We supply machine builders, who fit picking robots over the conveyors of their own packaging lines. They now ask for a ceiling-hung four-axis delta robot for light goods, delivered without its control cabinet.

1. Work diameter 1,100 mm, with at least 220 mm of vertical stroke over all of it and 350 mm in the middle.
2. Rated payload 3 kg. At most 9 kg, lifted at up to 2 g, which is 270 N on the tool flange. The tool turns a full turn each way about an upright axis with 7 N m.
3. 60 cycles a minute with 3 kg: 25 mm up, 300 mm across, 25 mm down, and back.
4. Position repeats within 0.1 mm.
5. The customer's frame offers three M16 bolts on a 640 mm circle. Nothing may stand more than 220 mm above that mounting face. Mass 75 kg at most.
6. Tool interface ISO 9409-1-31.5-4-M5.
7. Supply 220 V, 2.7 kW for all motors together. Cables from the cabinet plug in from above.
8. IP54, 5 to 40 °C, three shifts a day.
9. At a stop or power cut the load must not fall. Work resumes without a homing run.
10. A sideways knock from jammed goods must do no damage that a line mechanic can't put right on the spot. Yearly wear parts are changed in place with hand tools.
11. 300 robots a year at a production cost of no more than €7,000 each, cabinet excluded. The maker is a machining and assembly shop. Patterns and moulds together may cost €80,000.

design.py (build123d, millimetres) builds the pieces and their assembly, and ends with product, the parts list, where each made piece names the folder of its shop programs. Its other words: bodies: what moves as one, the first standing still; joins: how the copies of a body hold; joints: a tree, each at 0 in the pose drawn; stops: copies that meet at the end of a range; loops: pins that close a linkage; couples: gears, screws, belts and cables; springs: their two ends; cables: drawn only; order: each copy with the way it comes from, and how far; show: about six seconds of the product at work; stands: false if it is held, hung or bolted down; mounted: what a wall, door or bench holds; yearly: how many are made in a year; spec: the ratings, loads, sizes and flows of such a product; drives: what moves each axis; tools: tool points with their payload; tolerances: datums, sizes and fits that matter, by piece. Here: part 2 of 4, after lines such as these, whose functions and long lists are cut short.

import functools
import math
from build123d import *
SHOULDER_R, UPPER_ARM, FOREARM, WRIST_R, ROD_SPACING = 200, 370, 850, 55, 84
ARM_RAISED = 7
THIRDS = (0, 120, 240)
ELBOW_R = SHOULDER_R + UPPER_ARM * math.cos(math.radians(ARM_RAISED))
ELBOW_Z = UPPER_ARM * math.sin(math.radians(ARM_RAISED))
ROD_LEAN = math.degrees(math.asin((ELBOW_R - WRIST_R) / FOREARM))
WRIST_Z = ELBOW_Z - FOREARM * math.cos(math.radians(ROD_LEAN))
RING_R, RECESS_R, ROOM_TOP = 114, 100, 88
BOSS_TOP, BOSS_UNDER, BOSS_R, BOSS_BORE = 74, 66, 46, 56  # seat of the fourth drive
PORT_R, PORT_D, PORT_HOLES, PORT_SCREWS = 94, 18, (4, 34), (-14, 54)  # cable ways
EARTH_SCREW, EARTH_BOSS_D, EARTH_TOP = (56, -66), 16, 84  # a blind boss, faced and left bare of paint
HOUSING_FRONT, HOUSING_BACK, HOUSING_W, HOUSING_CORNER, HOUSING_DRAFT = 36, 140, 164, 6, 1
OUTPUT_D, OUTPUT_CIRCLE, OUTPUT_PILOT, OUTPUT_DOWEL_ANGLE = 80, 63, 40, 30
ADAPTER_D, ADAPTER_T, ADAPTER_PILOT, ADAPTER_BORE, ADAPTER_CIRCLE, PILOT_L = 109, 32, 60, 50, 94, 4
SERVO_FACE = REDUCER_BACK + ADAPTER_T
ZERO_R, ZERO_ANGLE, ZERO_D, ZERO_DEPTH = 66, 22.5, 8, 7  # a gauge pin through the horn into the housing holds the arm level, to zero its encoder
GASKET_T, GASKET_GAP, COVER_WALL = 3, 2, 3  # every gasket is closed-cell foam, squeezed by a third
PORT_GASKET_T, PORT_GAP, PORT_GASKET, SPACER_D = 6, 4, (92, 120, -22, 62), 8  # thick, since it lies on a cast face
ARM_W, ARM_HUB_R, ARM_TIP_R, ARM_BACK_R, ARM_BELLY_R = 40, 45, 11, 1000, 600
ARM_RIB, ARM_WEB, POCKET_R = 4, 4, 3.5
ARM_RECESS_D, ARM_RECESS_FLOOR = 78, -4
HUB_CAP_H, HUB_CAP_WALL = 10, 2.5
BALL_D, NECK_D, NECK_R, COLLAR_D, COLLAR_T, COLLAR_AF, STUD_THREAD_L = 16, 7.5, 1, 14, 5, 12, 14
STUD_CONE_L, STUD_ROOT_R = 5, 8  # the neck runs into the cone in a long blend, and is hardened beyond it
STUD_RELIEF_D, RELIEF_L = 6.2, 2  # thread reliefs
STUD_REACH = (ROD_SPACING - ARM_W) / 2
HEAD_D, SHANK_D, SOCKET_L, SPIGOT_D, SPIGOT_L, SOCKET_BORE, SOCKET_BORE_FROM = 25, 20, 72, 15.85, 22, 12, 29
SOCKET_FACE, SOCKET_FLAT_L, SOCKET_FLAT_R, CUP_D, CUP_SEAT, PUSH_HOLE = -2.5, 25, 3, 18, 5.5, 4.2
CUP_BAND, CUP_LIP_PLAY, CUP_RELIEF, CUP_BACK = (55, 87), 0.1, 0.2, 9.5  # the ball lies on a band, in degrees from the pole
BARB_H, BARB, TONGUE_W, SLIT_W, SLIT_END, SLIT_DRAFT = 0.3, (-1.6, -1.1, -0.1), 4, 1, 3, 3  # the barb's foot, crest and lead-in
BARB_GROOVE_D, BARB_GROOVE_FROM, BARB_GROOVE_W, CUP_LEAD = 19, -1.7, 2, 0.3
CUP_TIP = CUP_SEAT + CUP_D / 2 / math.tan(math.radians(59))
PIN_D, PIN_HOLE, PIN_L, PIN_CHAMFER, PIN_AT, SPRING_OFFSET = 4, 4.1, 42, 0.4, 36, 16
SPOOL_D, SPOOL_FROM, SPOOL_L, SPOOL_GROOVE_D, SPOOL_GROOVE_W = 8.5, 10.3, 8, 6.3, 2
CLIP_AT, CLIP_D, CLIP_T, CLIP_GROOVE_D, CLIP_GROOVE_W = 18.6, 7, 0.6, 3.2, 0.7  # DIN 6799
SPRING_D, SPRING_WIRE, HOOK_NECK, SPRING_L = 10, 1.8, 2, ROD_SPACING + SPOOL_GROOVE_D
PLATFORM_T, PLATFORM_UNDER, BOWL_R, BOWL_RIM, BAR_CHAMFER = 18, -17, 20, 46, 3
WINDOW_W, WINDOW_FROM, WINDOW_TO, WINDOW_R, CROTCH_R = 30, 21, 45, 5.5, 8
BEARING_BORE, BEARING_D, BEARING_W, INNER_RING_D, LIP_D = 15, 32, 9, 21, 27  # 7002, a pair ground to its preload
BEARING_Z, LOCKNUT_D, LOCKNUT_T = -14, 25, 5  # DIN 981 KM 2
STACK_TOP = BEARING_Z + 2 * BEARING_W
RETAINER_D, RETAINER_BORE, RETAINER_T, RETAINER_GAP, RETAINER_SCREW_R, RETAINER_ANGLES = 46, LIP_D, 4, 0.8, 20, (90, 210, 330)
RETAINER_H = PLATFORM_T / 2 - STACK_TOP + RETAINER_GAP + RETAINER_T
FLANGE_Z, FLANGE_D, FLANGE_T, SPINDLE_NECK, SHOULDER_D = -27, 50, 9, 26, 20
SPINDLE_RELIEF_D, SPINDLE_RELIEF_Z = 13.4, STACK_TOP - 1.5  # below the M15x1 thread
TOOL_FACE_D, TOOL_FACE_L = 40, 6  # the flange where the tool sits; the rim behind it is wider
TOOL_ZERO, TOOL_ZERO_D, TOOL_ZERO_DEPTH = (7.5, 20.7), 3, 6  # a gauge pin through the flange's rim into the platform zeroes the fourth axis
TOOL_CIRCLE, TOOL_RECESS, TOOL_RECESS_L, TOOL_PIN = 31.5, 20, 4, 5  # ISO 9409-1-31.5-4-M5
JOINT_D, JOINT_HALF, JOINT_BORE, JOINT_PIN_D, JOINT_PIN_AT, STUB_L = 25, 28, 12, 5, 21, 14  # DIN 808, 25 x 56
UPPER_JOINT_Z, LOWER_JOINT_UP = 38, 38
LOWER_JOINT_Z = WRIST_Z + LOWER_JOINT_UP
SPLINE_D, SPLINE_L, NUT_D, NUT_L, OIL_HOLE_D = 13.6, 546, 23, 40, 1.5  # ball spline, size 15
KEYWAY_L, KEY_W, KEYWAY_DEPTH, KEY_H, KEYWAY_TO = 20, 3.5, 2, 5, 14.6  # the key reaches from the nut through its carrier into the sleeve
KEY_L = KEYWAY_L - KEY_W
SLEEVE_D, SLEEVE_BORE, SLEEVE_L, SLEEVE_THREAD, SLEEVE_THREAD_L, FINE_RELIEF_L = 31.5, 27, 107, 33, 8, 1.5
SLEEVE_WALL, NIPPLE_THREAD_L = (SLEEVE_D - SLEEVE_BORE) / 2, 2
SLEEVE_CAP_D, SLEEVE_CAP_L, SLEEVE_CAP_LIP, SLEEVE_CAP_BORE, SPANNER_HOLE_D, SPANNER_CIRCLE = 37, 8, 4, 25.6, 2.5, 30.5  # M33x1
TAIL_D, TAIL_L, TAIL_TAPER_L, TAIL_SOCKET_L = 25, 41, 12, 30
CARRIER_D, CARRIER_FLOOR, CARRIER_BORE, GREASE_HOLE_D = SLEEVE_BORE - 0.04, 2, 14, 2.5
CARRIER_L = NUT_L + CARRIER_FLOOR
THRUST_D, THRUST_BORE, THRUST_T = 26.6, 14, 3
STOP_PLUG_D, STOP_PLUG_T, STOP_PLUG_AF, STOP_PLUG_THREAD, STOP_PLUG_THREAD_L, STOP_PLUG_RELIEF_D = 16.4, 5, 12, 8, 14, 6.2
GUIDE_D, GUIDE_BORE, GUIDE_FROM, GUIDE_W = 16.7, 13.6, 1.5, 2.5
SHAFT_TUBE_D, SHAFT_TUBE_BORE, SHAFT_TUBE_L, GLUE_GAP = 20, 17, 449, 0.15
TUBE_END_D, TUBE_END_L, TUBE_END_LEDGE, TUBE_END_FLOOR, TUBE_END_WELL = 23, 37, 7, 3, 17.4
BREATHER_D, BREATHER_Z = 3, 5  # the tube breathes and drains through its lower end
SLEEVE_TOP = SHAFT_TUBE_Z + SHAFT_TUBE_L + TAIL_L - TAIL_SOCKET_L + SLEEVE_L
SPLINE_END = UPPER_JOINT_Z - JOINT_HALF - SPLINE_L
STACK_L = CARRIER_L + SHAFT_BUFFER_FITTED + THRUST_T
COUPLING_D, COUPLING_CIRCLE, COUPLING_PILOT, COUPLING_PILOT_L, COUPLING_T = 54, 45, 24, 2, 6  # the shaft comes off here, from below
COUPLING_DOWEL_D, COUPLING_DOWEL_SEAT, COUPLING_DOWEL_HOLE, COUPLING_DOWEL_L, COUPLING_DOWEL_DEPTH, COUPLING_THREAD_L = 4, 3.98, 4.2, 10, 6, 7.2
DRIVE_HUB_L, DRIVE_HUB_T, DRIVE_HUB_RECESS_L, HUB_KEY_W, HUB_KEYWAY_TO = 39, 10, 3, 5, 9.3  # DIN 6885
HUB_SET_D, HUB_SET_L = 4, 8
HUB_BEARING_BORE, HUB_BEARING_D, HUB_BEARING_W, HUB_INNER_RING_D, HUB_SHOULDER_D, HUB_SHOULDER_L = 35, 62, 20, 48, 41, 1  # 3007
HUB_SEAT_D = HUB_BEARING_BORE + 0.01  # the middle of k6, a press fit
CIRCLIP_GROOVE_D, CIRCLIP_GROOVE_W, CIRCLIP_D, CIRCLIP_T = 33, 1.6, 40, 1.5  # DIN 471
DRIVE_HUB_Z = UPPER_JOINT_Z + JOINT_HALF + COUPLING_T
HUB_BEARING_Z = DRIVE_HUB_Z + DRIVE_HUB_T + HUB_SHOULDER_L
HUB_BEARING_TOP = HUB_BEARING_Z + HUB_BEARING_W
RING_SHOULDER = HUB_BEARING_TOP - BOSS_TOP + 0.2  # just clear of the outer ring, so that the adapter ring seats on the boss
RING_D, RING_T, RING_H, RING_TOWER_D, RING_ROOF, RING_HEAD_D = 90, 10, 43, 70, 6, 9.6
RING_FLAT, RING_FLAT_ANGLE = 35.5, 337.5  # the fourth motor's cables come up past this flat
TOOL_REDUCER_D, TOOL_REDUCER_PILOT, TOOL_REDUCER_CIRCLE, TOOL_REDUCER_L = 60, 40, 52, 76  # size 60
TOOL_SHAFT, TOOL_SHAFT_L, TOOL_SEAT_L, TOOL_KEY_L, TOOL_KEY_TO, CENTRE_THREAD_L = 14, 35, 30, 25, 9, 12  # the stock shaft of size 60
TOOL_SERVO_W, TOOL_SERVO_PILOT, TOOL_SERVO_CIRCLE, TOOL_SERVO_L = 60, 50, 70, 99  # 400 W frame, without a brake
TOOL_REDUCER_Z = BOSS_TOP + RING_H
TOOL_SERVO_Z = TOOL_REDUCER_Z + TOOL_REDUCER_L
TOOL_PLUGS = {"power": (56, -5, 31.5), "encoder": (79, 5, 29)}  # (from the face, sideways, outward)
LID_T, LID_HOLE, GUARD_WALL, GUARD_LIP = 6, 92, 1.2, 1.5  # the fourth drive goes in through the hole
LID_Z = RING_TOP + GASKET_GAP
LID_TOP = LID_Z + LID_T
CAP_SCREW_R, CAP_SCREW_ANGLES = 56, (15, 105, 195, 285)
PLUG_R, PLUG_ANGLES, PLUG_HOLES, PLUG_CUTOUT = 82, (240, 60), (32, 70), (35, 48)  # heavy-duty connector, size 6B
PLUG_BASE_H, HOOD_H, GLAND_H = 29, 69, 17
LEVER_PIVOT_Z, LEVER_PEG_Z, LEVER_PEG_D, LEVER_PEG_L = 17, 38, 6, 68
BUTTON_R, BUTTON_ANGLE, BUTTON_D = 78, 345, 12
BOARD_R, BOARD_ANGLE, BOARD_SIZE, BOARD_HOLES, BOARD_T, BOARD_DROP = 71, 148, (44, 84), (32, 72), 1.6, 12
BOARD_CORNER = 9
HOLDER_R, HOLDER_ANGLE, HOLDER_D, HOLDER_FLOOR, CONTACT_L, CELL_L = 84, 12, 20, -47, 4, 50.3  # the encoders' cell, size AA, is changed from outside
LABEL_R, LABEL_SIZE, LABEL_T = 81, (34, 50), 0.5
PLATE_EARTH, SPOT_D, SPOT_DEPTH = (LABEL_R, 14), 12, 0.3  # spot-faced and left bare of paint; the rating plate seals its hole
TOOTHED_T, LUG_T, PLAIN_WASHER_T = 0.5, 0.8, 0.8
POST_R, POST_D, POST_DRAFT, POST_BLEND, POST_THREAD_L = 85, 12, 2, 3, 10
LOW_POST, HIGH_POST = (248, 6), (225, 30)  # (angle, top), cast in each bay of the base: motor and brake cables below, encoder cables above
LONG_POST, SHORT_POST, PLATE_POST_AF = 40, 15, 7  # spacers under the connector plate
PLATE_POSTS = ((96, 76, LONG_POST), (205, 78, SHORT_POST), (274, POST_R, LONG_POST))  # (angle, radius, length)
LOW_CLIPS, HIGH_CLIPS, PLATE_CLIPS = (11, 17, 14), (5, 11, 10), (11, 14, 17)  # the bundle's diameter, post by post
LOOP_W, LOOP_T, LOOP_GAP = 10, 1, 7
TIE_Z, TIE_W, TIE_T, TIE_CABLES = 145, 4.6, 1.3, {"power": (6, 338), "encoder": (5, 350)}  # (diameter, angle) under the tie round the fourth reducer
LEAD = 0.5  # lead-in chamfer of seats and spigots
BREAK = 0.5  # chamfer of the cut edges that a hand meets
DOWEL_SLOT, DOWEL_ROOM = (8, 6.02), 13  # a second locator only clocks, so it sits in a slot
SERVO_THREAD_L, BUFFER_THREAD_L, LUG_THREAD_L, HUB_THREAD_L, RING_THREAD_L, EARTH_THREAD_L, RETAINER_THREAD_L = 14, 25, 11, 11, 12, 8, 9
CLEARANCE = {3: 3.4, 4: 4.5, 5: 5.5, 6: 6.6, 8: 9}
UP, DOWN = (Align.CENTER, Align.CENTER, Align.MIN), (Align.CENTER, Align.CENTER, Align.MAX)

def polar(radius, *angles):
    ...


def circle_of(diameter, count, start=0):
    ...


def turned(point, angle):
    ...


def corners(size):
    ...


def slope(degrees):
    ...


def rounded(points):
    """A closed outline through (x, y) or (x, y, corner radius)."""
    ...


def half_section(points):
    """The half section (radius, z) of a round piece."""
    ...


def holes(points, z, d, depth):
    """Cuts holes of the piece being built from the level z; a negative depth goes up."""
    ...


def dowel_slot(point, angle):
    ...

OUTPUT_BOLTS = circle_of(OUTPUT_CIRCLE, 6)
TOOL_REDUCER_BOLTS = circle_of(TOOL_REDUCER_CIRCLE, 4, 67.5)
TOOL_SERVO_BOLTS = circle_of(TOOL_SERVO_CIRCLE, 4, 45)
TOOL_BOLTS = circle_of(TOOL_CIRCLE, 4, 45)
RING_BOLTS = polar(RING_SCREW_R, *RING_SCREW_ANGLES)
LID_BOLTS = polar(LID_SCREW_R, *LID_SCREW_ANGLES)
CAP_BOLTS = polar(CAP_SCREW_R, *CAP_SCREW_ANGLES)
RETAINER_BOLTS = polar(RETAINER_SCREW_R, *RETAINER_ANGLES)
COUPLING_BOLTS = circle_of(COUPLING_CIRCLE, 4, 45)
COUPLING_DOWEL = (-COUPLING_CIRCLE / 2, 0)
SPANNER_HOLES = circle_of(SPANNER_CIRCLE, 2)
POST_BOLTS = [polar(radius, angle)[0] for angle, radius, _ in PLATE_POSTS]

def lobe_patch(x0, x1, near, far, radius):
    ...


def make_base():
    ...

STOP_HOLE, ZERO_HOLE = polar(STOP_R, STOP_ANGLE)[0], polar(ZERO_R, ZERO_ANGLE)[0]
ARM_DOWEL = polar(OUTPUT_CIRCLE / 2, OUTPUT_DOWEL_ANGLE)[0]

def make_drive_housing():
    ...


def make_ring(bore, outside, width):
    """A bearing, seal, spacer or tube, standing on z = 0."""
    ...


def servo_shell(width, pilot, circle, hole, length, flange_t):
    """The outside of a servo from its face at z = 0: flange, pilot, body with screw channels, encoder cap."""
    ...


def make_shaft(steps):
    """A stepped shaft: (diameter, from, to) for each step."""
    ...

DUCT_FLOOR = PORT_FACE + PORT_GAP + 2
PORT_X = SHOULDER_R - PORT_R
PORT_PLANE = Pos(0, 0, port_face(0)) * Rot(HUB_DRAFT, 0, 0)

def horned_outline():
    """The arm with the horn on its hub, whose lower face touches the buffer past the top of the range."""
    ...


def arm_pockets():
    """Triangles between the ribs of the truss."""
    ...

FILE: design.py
def make_upper_arm():
    half, pilot = ARM_W / 2, OUTPUT_PILOT / 2 - 0.01
    with BuildPart() as arm:
        extrude(horned_outline(), half, both=True)
        chamfer(arm.edges().filter_by(Plane.XY), 1)
        for way in (1, -1):
            extrude([Pos(0, 0, way * ARM_WEB / 2) * pocket for pocket in arm_pockets()], half, dir=(0, 0, way), mode=Mode.SUBTRACT)
        holes([(0, 0)], ARM_RECESS_FLOOR, ARM_RECESS_D, half)
        holes([ZERO_HOLE], half, ZERO_D, ARM_W)
        chamfer([edge for side in (0, -1) for edge in arm.faces().sort_by(Axis.Z)[side].inner_wires().edges()], BREAK)
        revolve(half_section([(0, half), (pilot, half), (pilot, half + PILOT_L - LEAD), (pilot - LEAD, half + PILOT_L), (0, half + PILOT_L)]), Axis.Z)
        holes([(0, 0)], ARM_RECESS_FLOOR, 4, -HUB_THREAD_L)
        holes(OUTPUT_BOLTS, half, CLEARANCE[6], ARM_W)
        extrude(Pos(0, 0, half) * dowel_slot(ARM_DOWEL, OUTPUT_DOWEL_ANGLE), -DOWEL_ROOM, mode=Mode.SUBTRACT)
        holes([(-UPPER_ARM, 0)], half, 8, ARM_W)
    return arm.part


def hub_cap_profile():
    """A dished cap from the arm's side at z = 0, with a skirt in the recess and a well for its screw."""
    r, t, well, skirt = ARM_HUB_R - 1, HUB_CAP_WALL, -ARM_W / 2 - ARM_RECESS_FLOOR, ARM_RECESS_D / 2 - 0.3
    outside = [(CLEARANCE[4] / 2, well + t), (5, well + t, 0.8), (5.6, HUB_CAP_H, 1.5), (r - 12, HUB_CAP_H, 12), (r - 0.1, 2), (r, 0)]
    inside = [(skirt, 0), (skirt - 0.1, -4), (skirt - 1.9, -4), (skirt - 2, 2.5, 1), (r - 13, HUB_CAP_H - t, 8), (5.6 + t, HUB_CAP_H - t, 1), (5 + t, well), (CLEARANCE[4] / 2, well)]
    return outside, inside


def make_hub_cap():
    with BuildPart() as cap:
        revolve(half_section(sum(hub_cap_profile(), [])), Axis.Z)
    return cap.part


# ================================================================ Forearm

def stud_profile(stock=0):
    """The ball at the origin, with its grinding stock; the thread toward -z."""
    neck, collar, relief, seat = NECK_D / 2, COLLAR_D / 2, (STUD_RELIEF_D + RELIEF_L) / 2, -STUD_REACH
    with BuildSketch() as profile:
        Circle(BALL_D / 2 + stock)
        add(rounded([(0, 0), (neck, 0), (neck, seat + COLLAR_T + STUD_CONE_L, STUD_ROOT_R), (collar, seat + COLLAR_T), (collar, seat), (relief, seat), (4, seat - RELIEF_L / 2),
                     (4, seat - STUD_THREAD_L + 1), (3, seat - STUD_THREAD_L), (0, seat - STUD_THREAD_L)]))
        with Locations((relief, seat - RELIEF_L / 2)):
            Circle(RELIEF_L / 2, mode=Mode.SUBTRACT)
        split(bisect_by=Plane.YZ)
        fillet(profile.vertices().sort_by_distance((neck, -BALL_D / 2, 0))[0], NECK_R)
    return Plane.XZ * profile.sketch.face()


def make_ball_stud():
    seat = -STUD_REACH
    with BuildPart() as stud:
        revolve(stud_profile(), Axis.Z)
        with Locations([(x * (COLLAR_AF / 2 + 2), 0, seat) for x in (1, -1)]):
            Box(4, COLLAR_D, COLLAR_T + STUD_CONE_L, align=UP, mode=Mode.SUBTRACT)
    return stud.part


def cup_outside(*barb):
    """The cup's back, shaped like a drill's point, and its side."""
    return half_section([(0, CUP_TIP), (CUP_D / 2, CUP_SEAT), *barb, (CUP_D / 2, SOCKET_FACE), (0, SOCKET_FACE)])


def socket_blank():
    """The turned piece: head at the origin, shank along +z."""
    shank, spigot, end = SHANK_D / 2, SPIGOT_D / 2, SOCKET_L + SPIGOT_L
    with BuildPart() as blank:
        Sphere(HEAD_D / 2)
        revolve(half_section([(0, 0), (shank, 0), (shank, SOCKET_L - LEAD), (shank - LEAD, SOCKET_L), (spigot, SOCKET_L), (spigot, end - LEAD), (spigot - LEAD, end),
                              (SOCKET_BORE / 2, end), (SOCKET_BORE / 2, SOCKET_BORE_FROM), (0, SOCKET_BORE_FROM - SOCKET_BORE / 2 / slope(59))]), Axis.Z)
    return blank.part


def make_socket():
    """The cup lies toward +x."""
    with BuildPart() as socket:
        add(socket_blank())
        extrude(Plane.XZ * rounded([(SOCKET_FACE, -HEAD_D), (SOCKET_FACE, SOCKET_FLAT_L, SOCKET_FLAT_R), (-HEAD_D, SOCKET_FLAT_L), (-HEAD_D, -HEAD_D)]), HEAD_D, both=True, mode=Mode.SUBTRACT)
        revolve(Rot(0, 90, 0) * cup_outside(), Axis.X, mode=Mode.SUBTRACT)
        with Locations(Pos(SOCKET_FACE, 0, 0) * Rot(0, 90, 0)):
            Cone(CUP_D / 2 + CUP_LEAD, CUP_D / 2, CUP_LEAD, align=UP, mode=Mode.SUBTRACT)
        with Locations(Pos(BARB_GROOVE_FROM, 0, 0) * Rot(0, 90, 0)):
            Cylinder(BARB_GROOVE_D / 2, BARB_GROOVE_W, align=UP, mode=Mode.SUBTRACT)
        with Locations(Rot(0, 90, 0)):  # a 4 mm drift pushes the worn cup out through this hole
            Cylinder(PUSH_HOLE / 2, HEAD_D, align=UP, mode=Mode.SUBTRACT)
        with Locations(Pos(0, 0, PIN_AT) * Rot(90, 0, 0)):
            Cylinder(PIN_HOLE / 2, HEAD_D, mode=Mode.SUBTRACT)
    return socket.part


def cup_room():
    """A band that fits the ball, and two cones that run off it to a free lip and a free pole."""
    ball, (inner, outer) = BALL_D / 2, CUP_BAND
    free, lip = ball + CUP_RELIEF, ball + CUP_LIP_PLAY
    pole = inner - math.degrees(math.acos(ball / free))
    band_top, band_foot = polar(ball, 90 - inner, 90 - outer)
    relief, lip_top = polar(free, 90 - pole)[0], (lip, band_foot[1] - (lip - band_foot[0]) * slope(outer))
    with BuildSketch() as section:
        with BuildLine():
            Polyline(band_foot, lip_top, (lip, SOCKET_FACE), (0, SOCKET_FACE), (0, free))
            RadiusArc((0, free), relief, free)
            Line(relief, band_top)
            RadiusArc(band_top, band_foot, ball)
        make_face()
    return Plane.XZ * section.sketch.face()


def cup_blank():
    """The cup's outside, with a barb for each of its three tongues."""
    r, (foot, crest, lead_in) = CUP_D / 2, BARB
    with BuildPart() as blank:
        revolve(cup_outside((r, lead_in), (r + BARB_H, crest), (r, foot)), Axis.Z)
        with BuildSketch(), PolarLocations(r, 3):
            Rectangle(r, TONGUE_W)
        extrude(amount=CUP_BACK, both=True, mode=Mode.INTERSECT)
        revolve(cup_outside(), Axis.Z)
        split(bisect_by=Plane.XY.offset(CUP_BACK), keep=Keep.BOTTOM)
    return blank.part


def cup_slits():
    """A slit on each side of each tongue, widening toward the lip."""
    with BuildPart() as slits:
        with BuildSketch(Plane.XY.offset(SLIT_END)), PolarLocations(CUP_D / 2, 3), GridLocations(0, TONGUE_W + SLIT_W, 1, 2):
            Rectangle(CUP_D / 2, SLIT_W)
        extrude(amount=SOCKET_FACE - SLIT_END, taper=-SLIT_DRAFT)
    return slits.part


# Only the springs keep the ball in, so a sideways knock pops the joint. Their 180 N and a rod's greatest load, 670 N, press the ball on a line 80 degrees from
# the pole where a pair leans most, well inside the band, all of which the socket's bore backs
def make_cup():
    with BuildPart() as cup:
        add(cup_blank())
        revolve(cup_room(), Axis.Z, mode=Mode.SUBTRACT)
        add(cup_slits(), mode=Mode.SUBTRACT)
    return cup.part


def groove_section(d, z, width):
    return half_section([(d / 2, z), (d, z), (d, z + width), (d / 2, z + width)])


def make_spring_pin():
    with BuildPart() as pin:
        Cylinder(PIN_D / 2, PIN_L)
        chamfer(pin.edges().filter_by(GeomType.CIRCLE), PIN_CHAMFER)
        for z in (CLIP_AT, -CLIP_AT - CLIP_GROOVE_W):
            revolve(groove_section(CLIP_GROOVE_D, z, CLIP_GROOVE_W), Axis.Z, mode=Mode.SUBTRACT)
    return pin.part


SPOOL_GROOVE_AT = SPRING_OFFSET - SPOOL_FROM


def make_spring_spool():  # turns on the pin as the rods lean, so that the spring's hook doesn't rub on steel
    with BuildPart() as spool:
        add(make_ring(PIN_HOLE, SPOOL_D, SPOOL_L))
        with BuildSketch(Plane.XZ) as groove, Locations((SPOOL_GROOVE_D / 2, SPOOL_GROOVE_AT)):
            SlotOverall(SPOOL_D, SPOOL_GROOVE_W, align=(Align.MIN, Align.CENTER))
        revolve(groove.sketch, Axis.Z, mode=Mode.SUBTRACT)
    return spool.part


def make_spring():
    eye, wire = (SPRING_D - SPRING_WIRE) / 2, SPRING_WIRE / 2
    hook = 2 * eye - wire + HOOK_NECK
    with BuildPart() as spring:
        with Locations((0, 0, hook)):
            Cylinder(SPRING_D / 2, SPRING_L - 2 * hook, align=UP)
            Cylinder(SPRING_D / 2 - SPRING_WIRE, SPRING_L, align=UP, mode=Mode.SUBTRACT)
        with Locations(Pos(0, 0, hook), Pos(0, 0, SPRING_L - hook) * Rot(180, 0, 0)):
            Box(2 * eye, SPRING_WIRE, SPRING_WIRE)
            Cylinder(wire - 0.05, HOOK_NECK, align=DOWN)
        with Locations([Pos(0, 0, z) * Rot(90, 0, 0) for z in (eye - wire, SPRING_L - eye + wire)]):
            Torus(eye, wire)
    return spring.part


# ================================================================ Platform

def platform_outline():
    half, tip = ARM_W / 2, WRIST_R + PLATFORM_T / 2
    spoke = [(-half, -tip), (half, -tip), (half, -half * slope(30), CROTCH_R)]
    return rounded([(*turned(p[:2], a), *p[2:]) for a in THIRDS for p in spoke])


def platform_windows():
    return [Rot(0, 0, a) * lobe_patch(-WINDOW_W / 2, WINDOW_W / 2, WINDOW_FROM, WINDOW_TO, WINDOW_R) for a in THIRDS]


def make_platform():
    half, seat, rim = PLATFORM_T / 2, BEARING_D / 2, 2 * WRIST_R
    with BuildPart() as platform:
        revolve(half_section([(LIP_D / 2, PLATFORM_UNDER), (BOWL_R, PLATFORM_UNDER), (BOWL_RIM, -half), (rim, -half), (rim, half),
                              (seat + LEAD, half), (seat, half - LEAD), (seat, BEARING_Z), (LIP_D / 2, BEARING_Z)]), Axis.Z)
        extrude(platform_outline(), -2 * PLATFORM_UNDER, both=True, mode=Mode.INTERSECT)
        bar_edges = platform.edges().filter_by(GeomType.LINE).filter_by(lambda e: abs(e.length - ARM_W) < 0.01 and math.hypot(e.center().X, e.center().Y) > WRIST_R)
        chamfer(bar_edges, BAR_CHAMFER)
        extrude(platform_windows(), -2 * PLATFORM_UNDER, both=True, mode=Mode.SUBTRACT)
        with Locations([Rot(0, 0, a) * Pos(0, -WRIST_R, 0) * Rot(0, 90, 0) for a in THIRDS]):
            Cylinder(4, ARM_W, mode=Mode.SUBTRACT)
        holes(RETAINER_BOLTS, half, 3, RETAINER_THREAD_L)
        holes([TOOL_ZERO], PLATFORM_UNDER, TOOL_ZERO_D, -TOOL_ZERO_DEPTH)
    return platform.part


STUB_D = JOINT_BORE - 0.02


def make_spindle():
    r, seat, root, stub = FLANGE_D / 2, BEARING_BORE / 2, SPINDLE_RELIEF_D / 2, STUB_D / 2
    back, joint = FLANGE_Z + FLANGE_T, LOWER_JOINT_UP - JOINT_HALF
    face, step = TOOL_FACE_D / 2, FLANGE_Z + TOOL_FACE_L
    with BuildPart() as spindle:
        revolve(half_section([(0, FLANGE_Z + TOOL_RECESS_L), (TOOL_RECESS / 2, FLANGE_Z + TOOL_RECESS_L), (TOOL_RECESS / 2, FLANGE_Z + LEAD), (TOOL_RECESS / 2 + LEAD, FLANGE_Z),
                              (face - LEAD, FLANGE_Z), (face, FLANGE_Z + LEAD), (face, step), (r - LEAD, step), (r, step + LEAD), (r, back - LEAD), (r - LEAD, back), (SPINDLE_NECK / 2, back), (SPINDLE_NECK / 2, PLATFORM_UNDER + 1),
                              (SHOULDER_D / 2, PLATFORM_UNDER + 1), (SHOULDER_D / 2, BEARING_Z), (seat, BEARING_Z), (seat, SPINDLE_RELIEF_Z), (root, SPINDLE_RELIEF_Z),
                              (root, SPINDLE_RELIEF_Z + RELIEF_L), (seat, SPINDLE_RELIEF_Z + RELIEF_L), (seat, joint + root - seat), (root, joint), (stub, joint),
                              (stub, joint + STUB_L - LEAD), (stub - LEAD, joint + STUB_L), (0, joint + STUB_L)]), Axis.Z)
        holes(TOOL_BOLTS, back, 5, FLANGE_T)
        holes([(TOOL_CIRCLE / 2, 0)], back, TOOL_PIN, FLANGE_T)
        holes([TOOL_ZERO], back, TOOL_ZERO_D, FLANGE_T)
        with Locations(Pos(0, 0, LOWER_JOINT_UP - JOINT_PIN_AT) * Rot(0, 90, 0)):
            Cylinder(JOINT_PIN_D / 2, JOINT_D, mode=Mode.SUBTRACT)
    return spindle.part


def make_bearing_retainer():
    """From the outer ring at z = 0; it stands clear of the platform, so that its screws clamp the rings."""
    r, nose, bore, under = RETAINER_D / 2, BEARING_D / 2 - 0.05, RETAINER_BORE / 2, RETAINER_H - RETAINER_T
    with BuildPart() as retainer:
        revolve(half_section([(bore, 0), (nose, 0), (nose, under), (r, under), (r, RETAINER_H - LEAD), (r - LEAD, RETAINER_H), (bore, RETAINER_H)]), Axis.Z)
        holes(RETAINER_BOLTS, RETAINER_H, CLEARANCE[3], RETAINER_T)
    return retainer.part


def make_locknut():
    r, face = LOCKNUT_D / 2, INNER_RING_D / 2 - 0.2
    with BuildPart() as nut:
        revolve(half_section([(BEARING_BORE / 2, 0), (face, 0), (r, 1), (r, LOCKNUT_T), (BEARING_BORE / 2, LOCKNUT_T)]), Axis.Z)
        with PolarLocations(r, 4):
            Box(4, 4, LOCKNUT_T, align=UP, mode=Mode.SUBTRACT)
    return nut.part


# ================================================================ Telescopic shaft

def make_joint_yoke():
    """Half a universal joint: the cross at the origin, the ears on x, the hub toward +z."""
    with BuildPart() as yoke:
        extrude(Plane.YZ * rounded([(-4.5, -4.5, 4.4), (4.5, -4.5, 4.4), (4.5, 8), (JOINT_D / 2, 17), (JOINT_D / 2, JOINT_HALF), (-JOINT_D / 2, JOINT_HALF), (-JOINT_D / 2, 17), (-4.5, 8)]), JOINT_D, both=True)
        Cylinder(JOINT_D / 2, 2 * JOINT_HALF, mode=Mode.INTERSECT)
        Box(16, JOINT_D, 2 * (JOINT_HALF - STUB_L - 0.5), mode=Mode.SUBTRACT)
        Cylinder(JOINT_BORE / 2, JOINT_HALF, align=UP, mode=Mode.SUBTRACT)
        Cylinder(2.5, JOINT_D, rotation=(0, 90, 0), mode=Mode.SUBTRACT)
        with Locations(Pos(0, 0, JOINT_PIN_AT) * Rot(0, 90, 0)):
            Cylinder(JOINT_PIN_D / 2, JOINT_D, mode=Mode.SUBTRACT)
    return yoke.part


def make_joint_cross():
    with BuildPart() as cross:
        Sphere(7.5)
        for rotation in ((0, 90, 0), (90, 0, 0)):
            Cylinder(3.5, 15.8, rotation=rotation)
            Cylinder(2.47, JOINT_D - 1, rotation=rotation)
    return cross.part


def make_spline_shaft():
    """From the upper joint's hub at z = 0 downward; two ball grooves."""
    with BuildPart() as shaft:
        with BuildSketch():
            Circle(SPLINE_D / 2)
            with Locations(circle_of(SPLINE_D, 2, 90)):
                Circle(1.2, mode=Mode.SUBTRACT)
        extrude(amount=-SPLINE_L)
        Cylinder(STUB_D / 2, STUB_L, align=UP)
        holes([(0, 0)], -SPLINE_L, STOP_PLUG_THREAD, -STOP_PLUG_THREAD_L - 2)
        with Locations(Pos(0, 0, JOINT_HALF - JOINT_PIN_AT) * Rot(90, 0, 0)):
            Cylinder(JOINT_PIN_D / 2, JOINT_D, mode=Mode.SUBTRACT)
    return shaft.part


def make_spline_nut():
    with BuildPart() as nut:
        with BuildSketch():
            Circle(NUT_D / 2 - 0.015)
            Circle(SPLINE_D / 2 + 0.05, mode=Mode.SUBTRACT)
            with Locations(circle_of(SPLINE_D, 2, 90)):
                Circle(1.17)
        extrude(amount=-NUT_L)
        with BuildSketch(Plane(Pos(NUT_D / 2, 0, -NUT_L / 2) * Rot(0, 90, 0))):
            SlotOverall(KEYWAY_L, KEY_W)
        extrude(amount=-KEYWAY_DEPTH, mode=Mode.SUBTRACT)
        with Locations(Pos(0, 0, -NUT_L / 2) * Rot(0, -90, 0)):
            Cylinder(OIL_HOLE_D / 2, NUT_D, align=UP, mode=Mode.SUBTRACT)
    return nut.part


def make_nut_key():
    with BuildPart() as key:
        Box(KEY_H, KEY_W, KEY_L, align=(Align.MIN, Align.CENTER, Align.CENTER))
    return key.part


def carrier_window():
    with BuildSketch(Plane(Pos(CARRIER_D / 2, 0, -NUT_L / 2) * Rot(0, 90, 0))) as window:
        SlotOverall(KEYWAY_L, KEY_W)
    return window.sketch.face()


def make_nut_carrier():
    """From its rim at z = 0 downward: a cup round the spline nut, which slides in the sleeve when the buffer gives."""
    r, seat, bore = CARRIER_D / 2, NUT_D / 2, CARRIER_BORE / 2
    with BuildPart() as carrier:
        revolve(half_section([(seat + CUP_LEAD, 0), (r, 0), (r, LEAD - CARRIER_L), (r - LEAD, -CARRIER_L), (bore, -CARRIER_L), (bore, -NUT_L), (seat, -NUT_L), (seat, -CUP_LEAD)]), Axis.Z)
        extrude(carrier_window(), -r, mode=Mode.SUBTRACT)
        with Locations(Pos(0, 0, -NUT_L / 2) * Rot(0, -90, 0)):
            Cylinder(GREASE_HOLE_D / 2, CARRIER_D, align=UP, mode=Mode.SUBTRACT)
    return carrier.part


def make_spline_sleeve():
    """From its top at z = 0 downward: a thread for the cap, the keyway on +x, a grease hole over the nut's oil hole."""
    r, screw, seat = SLEEVE_D / 2, SLEEVE_THREAD / 2, SLEEVE_BORE / 2
    with BuildPart() as sleeve:
        revolve(half_section([(seat + LEAD, 0), (r, 0), (screw, r - screw), (screw, screw - r - SLEEVE_THREAD_L), (r, -SLEEVE_THREAD_L),
                              (r, -SLEEVE_L), (seat + LEAD, -SLEEVE_L), (seat, LEAD - SLEEVE_L), (seat, -LEAD)]), Axis.Z)
        Box(KEYWAY_TO, KEY_W, SLEEVE_L, align=(Align.MIN, Align.CENTER, Align.MAX), mode=Mode.SUBTRACT)
        with Locations(Pos(0, 0, -NUT_L / 2) * Rot(0, -90, 0)):
            Cylinder(1.5, SLEEVE_D, align=UP, mode=Mode.SUBTRACT)
    return sleeve.part


def make_sleeve_cap():  # seats on the sleeve's top at z = 0, and is turned by a pin spanner; the joint's hub passes its bore
    r, screw, bore = SLEEVE_CAP_D / 2, SLEEVE_THREAD / 2, SLEEVE_CAP_BORE / 2
    with BuildPart() as cap:
        revolve(half_section([(bore, 0), (screw, 0), (screw, -SLEEVE_CAP_L), (r - LEAD, -SLEEVE_CAP_L), (r, LEAD - SLEEVE_CAP_L), (r, SLEEVE_CAP_LIP - LEAD),
                              (r - LEAD, SLEEVE_CAP_LIP), (bore + LEAD, SLEEVE_CAP_LIP), (bore, SLEEVE_CAP_LIP - LEAD)]), Axis.Z)
        holes(SPANNER_HOLES, SLEEVE_CAP_LIP, SPANNER_HOLE_D, SLEEVE_CAP_LIP)
    return cap.part


def make_sleeve_tail():
    """From the sleeve's lower end at z = 0: a spigot that carries the stack of washer, buffer and carrier, and the tube's socket."""
    r, tail, spigot, socket, way = SLEEVE_D / 2, TAIL_D / 2, (SLEEVE_BORE - GLUE_GAP) / 2, (SHAFT_TUBE_D + GLUE_GAP) / 2, SHAFT_TUBE_BORE / 2
    top = SLEEVE_L - STACK_L
    with BuildPart() as piece:
        revolve(half_section([(way, top), (spigot - LEAD, top), (spigot, top - LEAD), (spigot, 0), (r, 0), (r, -1), (tail, -TAIL_TAPER_L), (tail, LEAD - TAIL_L), (tail - LEAD, -TAIL_L),
                              (socket + LEAD, -TAIL_L), (socket, LEAD - TAIL_L), (socket, TAIL_SOCKET_L - TAIL_L), (way, TAIL_SOCKET_L - TAIL_L)]), Axis.Z)
    return piece.part

def make_thrust_washer():
    return make_ring(THRUST_BORE, THRUST_D, THRUST_T)


def make_grease_nipple():
    with BuildPart() as nipple:
        with BuildSketch():
            RegularPolygon(2.5, 6, major_radius=False)
        extrude(amount=3)
        Cylinder(1.5, NIPPLE_THREAD_L, align=DOWN)
        holes([(0, 0)], 3, 2.5, 1.5)
    return nipple.part


def make_tube_end():
    """From the lower joint's hub at z = 0; the stop plug dips into the well under the tube."""
    r, socket, stub, well = TUBE_END_D / 2, (SHAFT_TUBE_D + GLUE_GAP) / 2, STUB_D / 2, TUBE_END_WELL / 2
    with BuildPart() as end:
        revolve(half_section([(0, -STUB_L), (stub - LEAD, -STUB_L), (stub, LEAD - STUB_L), (stub, 0), (r - LEAD, 0), (r, LEAD), (r, TUBE_END_L), (socket + LEAD, TUBE_END_L),
                              (socket, TUBE_END_L - LEAD), (socket, TUBE_END_LEDGE), (well, TUBE_END_LEDGE), (well, TUBE_END_FLOOR), (0, TUBE_END_FLOOR)]), Axis.Z)
        for z, d in ((JOINT_PIN_AT - JOINT_HALF, JOINT_PIN_D), (BREATHER_Z, BREATHER_D)):
            with Locations(Pos(0, 0, z) * Rot(90, 0, 0)):
                Cylinder(d / 2, JOINT_D, mode=Mode.SUBTRACT)
    return end.part


def stop_plug_profile():
    """From the spline's end at z = 0: a thread above, and below a head with a groove for the guide ring."""
    r, groove, screw, relief = STOP_PLUG_D / 2, GUIDE_BORE / 2, STOP_PLUG_THREAD / 2, STOP_PLUG_RELIEF_D / 2
    return half_section([(0, STOP_PLUG_THREAD_L), (relief, STOP_PLUG_THREAD_L), (screw, STOP_PLUG_THREAD_L + relief - screw), (screw, RELIEF_L), (relief, RELIEF_L), (relief, 0), (r, 0), (r, -GUIDE_FROM),
                         (groove, -GUIDE_FROM), (groove, -GUIDE_FROM - GUIDE_W), (r, -GUIDE_FROM - GUIDE_W), (r, -STOP_PLUG_T), (0, -STOP_PLUG_T)])


def make_stop_plug():  # its spanner flats also let the air pass under the guide ring
    with BuildPart() as plug:
        revolve(stop_plug_profile(), Axis.Z)
        with Locations([(0, y * (STOP_PLUG_AF / 2 + 2), 0) for y in (1, -1)]):
            Box(STOP_PLUG_D, 4, STOP_PLUG_T, align=DOWN, mode=Mode.SUBTRACT)
    return plug.part


def make_guide_ring():  # steadies the spline's free end in the tube
    with BuildPart() as ring:
        add(make_ring(GUIDE_BORE, GUIDE_D, GUIDE_W - 0.1))
        with Locations((0, GUIDE_BORE / 2, 0)):
            Box(1.5, GUIDE_BORE / 2, GUIDE_W, align=UP, mode=Mode.SUBTRACT)
    return ring.part


def make_joint_flange():  # from the upper joint's hub at z = 0
    r, stub, pilot, top = COUPLING_D / 2, STUB_D / 2, COUPLING_PILOT / 2 - 0.01, COUPLING_T + COUPLING_PILOT_L
    with BuildPart() as flange:
        revolve(half_section([(0, -STUB_L), (stub - LEAD, -STUB_L), (stub, LEAD - STUB_L), (stub, 0), (r - LEAD, 0), (r, LEAD), (r, COUPLING_T - LEAD), (r - LEAD, COUPLING_T),
                              (pilot, COUPLING_T), (pilot, top - LEAD), (pilot - LEAD, top), (0, top)]), Axis.Z)
        holes(COUPLING_BOLTS, COUPLING_T, CLEARANCE[4], COUPLING_T)
        holes([COUPLING_DOWEL], COUPLING_T, COUPLING_DOWEL_HOLE, COUPLING_T)
        with Locations(Pos(0, 0, JOINT_PIN_AT - JOINT_HALF) * Rot(0, 90, 0)):
            Cylinder(JOINT_PIN_D / 2, JOINT_D, mode=Mode.SUBTRACT)
    return flange.part


# ================================================================ Fourth drive

CIRCLIP_AT = HUB_BEARING_TOP - DRIVE_HUB_Z
HUB_SET_AT = (CIRCLIP_AT + CIRCLIP_GROOVE_W + DRIVE_HUB_L) / 2
RING_ACCESS_AT = DRIVE_HUB_Z + HUB_SET_AT - BOSS_TOP


def make_drive_hub():  # from its face at z = 0
    r, shoulder, seat, bore, recess = (d / 2 for d in (COUPLING_D, HUB_SHOULDER_D, HUB_SEAT_D, TOOL_SHAFT, COUPLING_PILOT))
    with BuildPart() as hub:
        revolve(half_section([(recess + LEAD, 0), (r - LEAD, 0), (r, LEAD), (r, DRIVE_HUB_T - LEAD), (r - LEAD, DRIVE_HUB_T), (shoulder, DRIVE_HUB_T), (shoulder, DRIVE_HUB_T + HUB_SHOULDER_L),
                              (seat, DRIVE_HUB_T + HUB_SHOULDER_L), (seat, DRIVE_HUB_L - LEAD), (seat - LEAD, DRIVE_HUB_L),
                              (bore + LEAD, DRIVE_HUB_L), (bore, DRIVE_HUB_L - LEAD), (bore, DRIVE_HUB_RECESS_L), (recess, DRIVE_HUB_RECESS_L), (recess, LEAD)]), Axis.Z)
        revolve(groove_section(CIRCLIP_GROOVE_D, CIRCLIP_AT, CIRCLIP_GROOVE_W), Axis.Z, mode=Mode.SUBTRACT)
        Box(HUB_KEYWAY_TO, HUB_KEY_W, DRIVE_HUB_L, align=(Align.MIN, Align.CENTER, Align.MIN), mode=Mode.SUBTRACT)
        holes(COUPLING_BOLTS, 0, 4, -COUPLING_THREAD_L)
        holes([COUPLING_DOWEL], 0, COUPLING_DOWEL_SEAT, -COUPLING_DOWEL_DEPTH)
        with Locations(Pos(0, 0, HUB_SET_AT) * Rot(0, 90, 0)):
            Cylinder(HUB_SET_D / 2, HUB_SEAT_D, align=UP, mode=Mode.SUBTRACT)
    return hub.part


def make_circlip():
    with BuildPart() as clip:
        add(make_ring(CIRCLIP_GROOVE_D, CIRCLIP_D, CIRCLIP_T))
        Box(CIRCLIP_D, 3, CIRCLIP_T, align=(Align.MIN, Align.CENTER, Align.MIN), mode=Mode.SUBTRACT)
    return clip.part


def ring_profile():
    """From the boss at z = 0: the seat of the hub's bearing, room for the circlip, and a roof that carries the reducer."""
    r, tower, seat, room, pilot = (d / 2 for d in (RING_D, RING_TOWER_D, HUB_BEARING_D, BOSS_BORE, TOOL_REDUCER_PILOT))
    roof = RING_H - RING_ROOF
    return half_section([(seat + LEAD, 0), (r, 0), (r, RING_T - LEAD), (r - LEAD, RING_T), (tower, RING_T), (tower, RING_H - LEAD), (tower - LEAD, RING_H), (pilot + LEAD, RING_H), (pilot, RING_H - LEAD),
                         (pilot, roof), (room, roof), (room, RING_SHOULDER), (seat, RING_SHOULDER), (seat, LEAD)])


def make_adapter_ring():
    with BuildPart() as ring:
        revolve(ring_profile(), Axis.Z)
        with Locations(Rot(0, 0, RING_FLAT_ANGLE) * Pos(RING_FLAT, 0, 0)):
            Box(RING_D, RING_D, RING_T, align=(Align.MIN, Align.CENTER, Align.MIN), mode=Mode.SUBTRACT)
        holes(RING_BOLTS, RING_T, CLEARANCE[5], RING_T)
        holes(TOOL_REDUCER_BOLTS, RING_H, CLEARANCE[5], RING_ROOF)
        holes(TOOL_REDUCER_BOLTS, 0, RING_HEAD_D, RING_ROOF - RING_H)
        with Locations(Pos(0, 0, RING_ACCESS_AT) * Rot(0, 90, 0)):
            Cylinder(CLEARANCE[HUB_SET_D] / 2, RING_TOWER_D, align=UP, mode=Mode.SUBTRACT)
    return ring.part


def make_tool_reducer_housing():  # from its face at z = 0
    with BuildPart() as housing:
        Cylinder(TOOL_REDUCER_D / 2, TOOL_REDUCER_L, align=UP)
        Cylinder(TOOL_REDUCER_PILOT / 2, 3, align=DOWN)
        with BuildSketch(Plane.XY.offset(TOOL_REDUCER_L)):
            Rectangle(TOOL_SERVO_W, TOOL_SERVO_W)
            Circle(TOOL_SERVO_CIRCLE / 2 + 4.5, mode=Mode.INTERSECT)
        extrude(amount=-16)
        revolve(half_section([(0, -3), (8.55, -3), (8.55, 3.9), (17.6, 3.9), (17.6, 14.1), (8.55, 14.1), (8.55, 18), (24, 18), (24, 42), (14, 42), (14, TOOL_REDUCER_L - 4), (TOOL_SERVO_PILOT / 2, TOOL_REDUCER_L - 4),
                              (TOOL_SERVO_PILOT / 2, TOOL_REDUCER_L), (0, TOOL_REDUCER_L)]), Axis.Z, mode=Mode.SUBTRACT)
        holes(TOOL_REDUCER_BOLTS, 0, 5, -12)
        holes(TOOL_SERVO_BOLTS, TOOL_REDUCER_L, 4, 12)
        with Locations(Pos(0, 0, 54) * Rot(90, 0, 0)):
            Cylinder(3, TOOL_REDUCER_D, align=UP, mode=Mode.SUBTRACT)
    return housing.part


def make_tool_reducer_output():
    shoulder = TOOL_SEAT_L - TOOL_SHAFT_L
    with BuildPart() as output:
        add(make_shaft([(TOOL_SHAFT, -TOOL_SHAFT_L, shoulder), (17, shoulder, 18.2), (35, 4, 14), (44, 18.2, 24)]))
        with Locations((TOOL_KEY_TO - HUB_KEY_W / 2, 0, shoulder - TOOL_SEAT_L / 2)):
            Box(HUB_KEY_W, HUB_KEY_W, TOOL_KEY_L)
        holes([(0, 0)], -TOOL_SHAFT_L, 5, -CENTRE_THREAD_L)
        with Locations([(x, y, 24) for x, y in circle_of(26.6, 3)]):
            Cylinder(10.4, 14, align=UP)
    return output.part


def make_tool_reducer_input():
    with BuildPart() as shaft:
        add(make_shaft([(5.3, 25, 43), (27.8, 43, 66)]))
        holes([(0, 0)], 66, TOOL_SHAFT, 21)
        with Locations(Pos(0, 0, 54) * Rot(90, 0, 0)):
            Cylinder(2.5, 14, align=UP, mode=Mode.SUBTRACT)
    return shaft.part


def make_tool_servo_case():
    with BuildPart() as case:
        add(servo_shell(TOOL_SERVO_W, TOOL_SERVO_PILOT, TOOL_SERVO_CIRCLE, CLEARANCE[4], TOOL_SERVO_L, 7))
        revolve(half_section([(0, -3), (7.5, -3), (7.5, 1), (17.5, 1), (17.5, 12), (27, 12), (27, 64), (14, 64), (14, 76), (24.5, 76), (24.5, 96), (0, 96)]), Axis.Z, mode=Mode.SUBTRACT)
        for along, side, out in TOOL_PLUGS.values():
            with Locations((out, side, along)):
                Box(12, 9, 14, align=UP)
    return case.part


def make_tool_servo_rotor():
    return make_shaft([(TOOL_SHAFT, -30, 1), (14.9, 1, 12.5), (18, 12.5, 21), (31, 21, 55), (18, 55, 63.5), (11.9, 63.5, 75), (7.9, 75, 90)])


# ================================================================ Top of the base

PLUGS = [Rot(0, 0, a) * Pos(PLUG_R, 0, 0) for a in PLUG_ANGLES]
PLUG_SCREWS = [turned((PLUG_R + x, y), a) for a in PLUG_ANGLES for x, y in corners(PLUG_HOLES)]
BOARD_SCREWS = [turned((BOARD_R + x, y), BOARD_ANGLE) for x, y in corners(BOARD_HOLES)]
EARTH_SPOT = turned(PLATE_EARTH, BOARD_ANGLE)
LID_TAPS = {4: PLUG_SCREWS + CAP_BOLTS + [EARTH_SPOT], 3: BOARD_SCREWS}


def lid_outline():
    with BuildSketch() as outline:
        Circle(RING_R)
        Circle(LID_HOLE / 2, mode=Mode.SUBTRACT)
        with Locations(PLUGS):
            RectangleRounded(*PLUG_CUTOUT, 3, mode=Mode.SUBTRACT)
        for radius, angle, d in ((BUTTON_R, BUTTON_ANGLE, BUTTON_D), (HOLDER_R, HOLDER_ANGLE, HOLDER_D)):
            with Locations(polar(radius, angle)):
                Circle(d / 2 + 0.15, mode=Mode.SUBTRACT)
    return outline.sketch


def make_connector_plate():
    with BuildPart() as plate:
        extrude(lid_outline(), LID_T)
        holes(LID_BOLTS, LID_T, CLEARANCE[5], LID_T)
        holes(POST_BOLTS, LID_T, CLEARANCE[4], LID_T)
        for d, points in LID_TAPS.items():
            holes(points, LID_T, d, LID_T)
        holes([EARTH_SPOT], 0, SPOT_D, -SPOT_DEPTH)
    return plate.part


def seal_outline(inner, outer, screws):
    """A ring with room for a spacer on each screw."""
    with BuildSketch() as outline:
        Circle(outer)
        Circle(inner, mode=Mode.SUBTRACT)
        with Locations(screws):
            Circle(SPACER_D / 2, mode=Mode.SUBTRACT)
    return outline.sketch


def make_plate_gasket():
    with BuildPart() as gasket:
        extrude(seal_outline(RECESS_R, RING_R, LID_BOLTS), GASKET_T)
    return gasket.part


def make_cap_gasket():
    with BuildPart() as gasket:
        extrude(seal_outline(LID_HOLE / 2 + GUARD_LIP + 0.5, CAP_SCREW_R + 2, CAP_BOLTS), GASKET_T)
    return gasket.part


def make_connector_base():
    """Bulkhead housing with its insert and locking lever."""
    with BuildPart() as base:
        with BuildSketch():
            RectangleRounded(43, 80, 4)
        extrude(amount=4)
        with BuildSketch():
            RectangleRounded(41, 60, 5)
        extrude(amount=PLUG_BASE_H)
        Box(27, 43, LID_T + 5, align=DOWN)
        lever = rounded([(-6, 12, 3), (6, 12, 3), (29, 22, 3), (29, 30, 3), (8, 30), (5, 44, 3), (-6, 44, 3)])
        for y in (-30, 31.5):
            extrude(Plane.XZ.offset(-y) * lever, 1.5, dir=(0, -1, 0))
        with Locations(Pos(26, 0, 26) * Rot(90, 0, 0)):
            Cylinder(3.5, 60)
        with Locations([Pos(0, side * 30, LEVER_PIVOT_Z) * Rot(-90 * side, 0, 0) for side in (1, -1)]):
            Cylinder(LEVER_PEG_D / 2 + 1, LEVER_PEG_L / 2 - 30, align=UP)
        with Locations(Pos(0, 0, LEVER_PEG_Z) * Rot(90, 0, 0)):
            Cylinder(LEVER_PEG_D / 2 + 0.1, LEVER_PEG_L, mode=Mode.SUBTRACT)
        holes(corners(PLUG_HOLES), 4, CLEARANCE[4], 4)
    return base.part


def make_connector_hood():
    with BuildPart() as hood:
        for z, width, length in ((0, 43, 59.6), (22, 43, 59.6), (48, 41, 54), (HOOD_H, 36, 42)):
            with BuildSketch(Plane.XY.offset(z)):
                RectangleRounded(width, length, 6)
        loft(ruled=True)
        fillet(hood.edges().group_by(Axis.Z)[-1], 3)
        with Locations(Pos(0, 0, LEVER_PEG_Z - PLUG_BASE_H) * Rot(90, 0, 0)):
            Cylinder(LEVER_PEG_D / 2, LEVER_PEG_L)
        with Locations((0, 0, 20)):
            Box(30, 40, 30, align=UP, mode=Mode.SUBTRACT)
        holes([(0, 0)], HOOD_H, 15, 20)
    return hood.part


def make_cable_gland():
    with BuildPart() as gland:
        with BuildSketch():
            RegularPolygon(14, 6, major_radius=False)
        extrude(amount=4)
        Cylinder(11, GLAND_H, align=UP)
        with BuildSketch(Plane.XY.offset(7)):
            RegularPolygon(13, 6, major_radius=False)
        extrude(amount=GLAND_H - 9)
        holes([(0, 0)], GLAND_H, 14, GLAND_H)
    return gland.part


def make_release_button():
    return make_shaft([(BUTTON_D, -20, 0), (17, 0, 2), (10, 2, 5), (6, -25, -20)])


CELL_Z = HOLDER_FLOOR + CONTACT_L


def make_cell_holder():
    with BuildPart() as holder:
        with BuildSketch():
            RegularPolygon(HOLDER_D / 2 + 2, 6, major_radius=False)
        extrude(amount=2)
        add(make_shaft([(HOLDER_D, HOLDER_FLOOR - 2, 6.5)]))
        holes([(0, 0)], HOLDER_FLOOR, 15, -CONTACT_L - CELL_L)
    return holder.part


def make_holder_cap():
    with BuildPart() as cap:
        revolve(half_section([(0, CELL_Z + CELL_L), (HOLDER_D / 2, CELL_Z + CELL_L), (HOLDER_D / 2, 2), (HOLDER_D / 2 + 3, 2), (HOLDER_D / 2 + 3, 11, 1.5), (0, 11)]), Axis.Z)
    return cap.part


def make_brake_board():
    with BuildPart() as board:
        with BuildSketch():
            RectangleRounded(*BOARD_SIZE, BOARD_CORNER)
        extrude(amount=BOARD_T)
        holes(corners(BOARD_HOLES), BOARD_T, 3.2, BOARD_T)
    return board.part


def make_board_spacer():
    with BuildPart() as spacer:
        with BuildSketch():
            RegularPolygon(2.5, 6, major_radius=False)
        extrude(amount=BOARD_DROP)
        Cylinder(1.5, 5, align=DOWN)
        holes([(0, 0)], BOARD_DROP, 3, 7)
    return spacer.part


def make_rating_plate():
    with BuildPart() as plate:
        with BuildSketch():
            RectangleRounded(*LABEL_SIZE, 3)
        extrude(amount=LABEL_T)
    return plate.part


def make_earth_lug():
    with BuildPart() as lug:
        Cylinder(4, LUG_T, align=UP)
        with Locations((0, 7, 0)):
            Box(4, 10, LUG_T, align=UP)
        with Locations((0, 12, 0)):
            Box(4, 8, 4, align=UP)
        holes([(0, 0)], LUG_T, 4.3, LUG_T)
    return lug.part


# ================================================================ Harness

def make_loom_clip(d):
    """A P-clip: its screw on the z axis, its tabs on z = 0, its loop toward -x."""
    with BuildPart() as clip:
        with BuildSketch(Plane.XZ):
            with Locations((LOOP_W / 2, 0)):
                Rectangle(LOOP_W / 2 + LOOP_GAP + d / 2, 2 * LOOP_T, align=(Align.MAX, Align.MIN))
            with Locations((-LOOP_GAP - d / 2, LOOP_T + d / 2)):
                Circle(LOOP_T + d / 2)
                Circle(d / 2, mode=Mode.SUBTRACT)
        extrude(amount=LOOP_W / 2, both=True)
        holes([(0, 0)], 2 * LOOP_T, 4.3, 2 * LOOP_T)
    return clip.part


def make_clip_post(length):
    with BuildPart() as post:
        with BuildSketch():
            RegularPolygon(PLATE_POST_AF / 2, 6, major_radius=False)
            Circle(2, mode=Mode.SUBTRACT)
        extrude(amount=length)
    return post.part


def make_edge_guard():  # from the underside of the connector plate at z = 0
    edge, bore, lip = LID_HOLE / 2, LID_HOLE / 2 - GUARD_WALL, LID_HOLE / 2 + GUARD_LIP
    with BuildPart() as guard:
        revolve(half_section([(edge, 0), (lip, 0), (lip, -GUARD_WALL), (bore, -GUARD_WALL, 1), (bore, LID_T + GUARD_WALL, 1), (lip, LID_T + GUARD_WALL), (lip, LID_T), (edge, LID_T)]), Axis.Z)
    return guard.part


def tied_cable(lead):
    """Where a cable of the fourth motor lies against the reducer."""
    d, angle = TIE_CABLES[lead]
    return polar((TOOL_REDUCER_D + d) / 2, angle)[0]


def make_cable_tie():
    rounds = [((0, 0), TOOL_REDUCER_D)] + [(tied_cable(lead), d) for lead, (d, _) in TIE_CABLES.items()]
    with BuildPart() as tie:
        with BuildSketch():
            for grown, mode in ((TIE_T, Mode.ADD), (0, Mode.SUBTRACT)):
                make_hull([Pos(at) * Edge.make_circle(d / 2 + grown) for at, d in rounds], mode=mode)
        extrude(amount=TIE_W / 2, both=True)
    return tie.part


# ================================================================ Standard parts

def make_cap_screw(d, length):
    head, key = {3: (5.5, 2.5), 4: (7, 3), 5: (8.5, 4), 6: (10, 5), 8: (13, 6)}[d]
    with BuildPart() as screw:
        revolve(half_section([(0, -length), (d * 0.4, -length), (d / 2, d * 0.1 - length), (d / 2, 0), (head / 2, 0), (head / 2, d * 0.9), (head * 0.45, d), (0, d)]), Axis.Z)
        with BuildSketch(Plane.XY.offset(d)):
            RegularPolygon(key / 2, 6, major_radius=False)
        extrude(amount=-0.55 * d, mode=Mode.SUBTRACT)
    return screw.part


def make_button_screw(d, length):
    head, height, key = 1.9 * d, 0.55 * d, {3: 2, 4: 2.5, 5: 3}[d]
    with BuildPart() as screw:
        revolve(half_section([(0, -length), (d * 0.4, -length), (d / 2, d * 0.1 - length), (d / 2, 0), (head / 2, 0), (head / 2, height * 0.15), (head * 0.45, height * 0.4), (head * 0.2, height), (0, height)]), Axis.Z)
        with BuildSketch(Plane.XY.offset(height)):
            RegularPolygon(key / 2, 6, major_radius=False)
        extrude(amount=-0.6 * height, mode=Mode.SUBTRACT)
    return screw.part


def make_set_screw(d, length):
    with BuildPart() as screw:
        Cylinder(d / 2, length, align=DOWN)
        chamfer(screw.edges().group_by(Axis.Z)[0], 0.12 * d)
        with BuildSketch():
            RegularPolygon(d / 4, 6, major_radius=False)
        extrude(amount=-2, mode=Mode.SUBTRACT)
    return screw.part


def make_pin(d, length):
    with BuildPart() as pin:
        Cylinder(d / 2, length, align=UP)
        chamfer(pin.edges().filter_by(GeomType.CIRCLE), d / 10)
    return pin.part


def make_clip():
    with BuildPart() as clip:
        add(make_ring(CLIP_GROOVE_D, CLIP_D, CLIP_T))
        with Locations((CLIP_D / 2, 0, 0)):
            Box(CLIP_D, 0.85 * CLIP_GROOVE_D, CLIP_T, align=UP, mode=Mode.SUBTRACT)
    return clip.part


def make_thin_nut(d, across, height):
    with BuildPart() as nut:
        with BuildSketch():
            RegularPolygon(across / 2, 6, major_radius=False)
            Circle(d / 2, mode=Mode.SUBTRACT)
        extrude(amount=height)
    return nut.part


# ================================================================ Places

FLIP = Rot(180, 0, 0)
BASE = Pos(0, 0, -WRIST_Z - FLANGE_Z)  # the flange at z = 0
LOBES = [BASE * Rot(0, 0, a) for a in THIRDS]
DRIVES = [lobe * Location(Plane((0, -SHOULDER_R, 0), x_dir=(0, 1, 0), z_dir=(1, 0, 0))) for lobe in LOBES]
SERVOS = [drive * Pos(0, 0, SERVO_FACE) for drive in DRIVES]
ARMS = [drive * Rot(0, 0, -ARM_RAISED) for drive in DRIVES]
RODS = [lobe * Pos(side * ROD_SPACING / 2, -ELBOW_R, ELBOW_Z) * Rot(ROD_LEAN, 0, 0) * Rot(0, 0, 90 - 90 * side) for lobe in LOBES for side in (1, -1)]
SOCKETS = [rod * end for rod in RODS for end in (FLIP, Pos(0, 0, -FOREARM))]
PIN_ENDS = [socket * Pos(0, 0, PIN_AT) * Rot(-90 * side, 0, 0) for socket in SOCKETS for side in (1, -1)]
SPRINGS = [socket * Pos(SPOOL_GROOVE_D / 2, side * SPRING_OFFSET, PIN_AT) * Rot(0, -90, 0) for k in (0, 4, 8) for socket in SOCKETS[k:k + 2] for side in (1, -1)]
PLATFORM = BASE * Pos(0, 0, WRIST_Z)
UPPER_JOINT, LOWER_JOINT = BASE * Pos(0, 0, UPPER_JOINT_Z), BASE * Pos(0, 0, LOWER_JOINT_Z)
SLEEVE, STOP_PLUG, DRIVE_HUB = (BASE * Pos(0, 0, z) for z in (SLEEVE_TOP, SPLINE_END, DRIVE_HUB_Z))
NUT, HUB_BEARING = SLEEVE * Pos(0, 0, -NUT_L / 2), BASE * Pos(0, 0, HUB_BEARING_Z)
RING, TOOL_REDUCER, TOOL_SERVO = (BASE * Pos(0, 0, z) for z in (BOSS_TOP, TOOL_REDUCER_Z, TOOL_SERVO_Z))
LID = BASE * Pos(0, 0, LID_TOP)
BOARD = BASE * Rot(0, 0, BOARD_ANGLE) * Pos(BOARD_R, 0, LID_Z - BOARD_DROP) * FLIP
BUTTON = LID * Pos(*polar(BUTTON_R, BUTTON_ANGLE)[0])
HOLDER = LID * Pos(*polar(HOLDER_R, HOLDER_ANGLE)[0])
EARTHS = [BASE * Pos(*EARTH_SCREW, EARTH_TOP + TOOTHED_T) * Rot(0, 0, 90), BASE * Rot(0, 0, BOARD_ANGLE) * Pos(*PLATE_EARTH, LID_Z + SPOT_DEPTH - TOOTHED_T) * Rot(0, 180, 0)]
SPINDLE_BEARINGS = [PLATFORM * Pos(0, 0, z) for z in (BEARING_Z, STACK_TOP - BEARING_W)]
YOKES = [UPPER_JOINT * Rot(0, 0, 90) * FLIP, LOWER_JOINT * Rot(0, 0, 90), LOWER_JOINT * FLIP, UPPER_JOINT]


def pattern(places, points, z, turn=Location()):
    return [place * Pos(x, y, z) * turn for place in places for x, y in points]


def each(places, place, shape):
    return [p * place * shape for p in places]


DUCT_SCREWS = pattern(DRIVES, [(PORT_X, y) for y in PORT_SCREWS], DUCT_FLOOR)
PORTS = [drive * PORT_PLANE for drive in DRIVES]
STOPS = pattern(DRIVES, [STOP_HOLE], HOUSING_FRONT, FLIP)
# Each clip: (its post's angle and radius, the height of its tabs, whether its loop stands up or hangs down, the bundle's diameter)
LOW, HIGH = ([(angle + third, POST_R, top, 1, d) for third, d in zip(THIRDS, sizes)] for (angle, top), sizes in ((LOW_POST, LOW_CLIPS), (HIGH_POST, HIGH_CLIPS)))
HUNG = [(angle, radius, LID_Z - length, -1, d) for (angle, radius, length), d in zip(PLATE_POSTS, PLATE_CLIPS)]
CLIP_PLACES = [(d, BASE * Rot(0, 0, angle) * Pos(radius, 0, z) * Rot(90 - 90 * up, 0, 0)) for angle, radius, z, up, d in LOW + HIGH + HUNG]


def clips_of(size):
    return [place for d, place in CLIP_PLACES if d == size]


if __name__ == "__main__":
    stud, yoke, cross = make_ball_stud(), make_joint_yoke(), make_joint_cross()
    assembly = Compound(children=[
        BASE * make_base(),  # Base-1
        *each(DRIVES, Pos(), make_drive_housing()),  # Drive housing
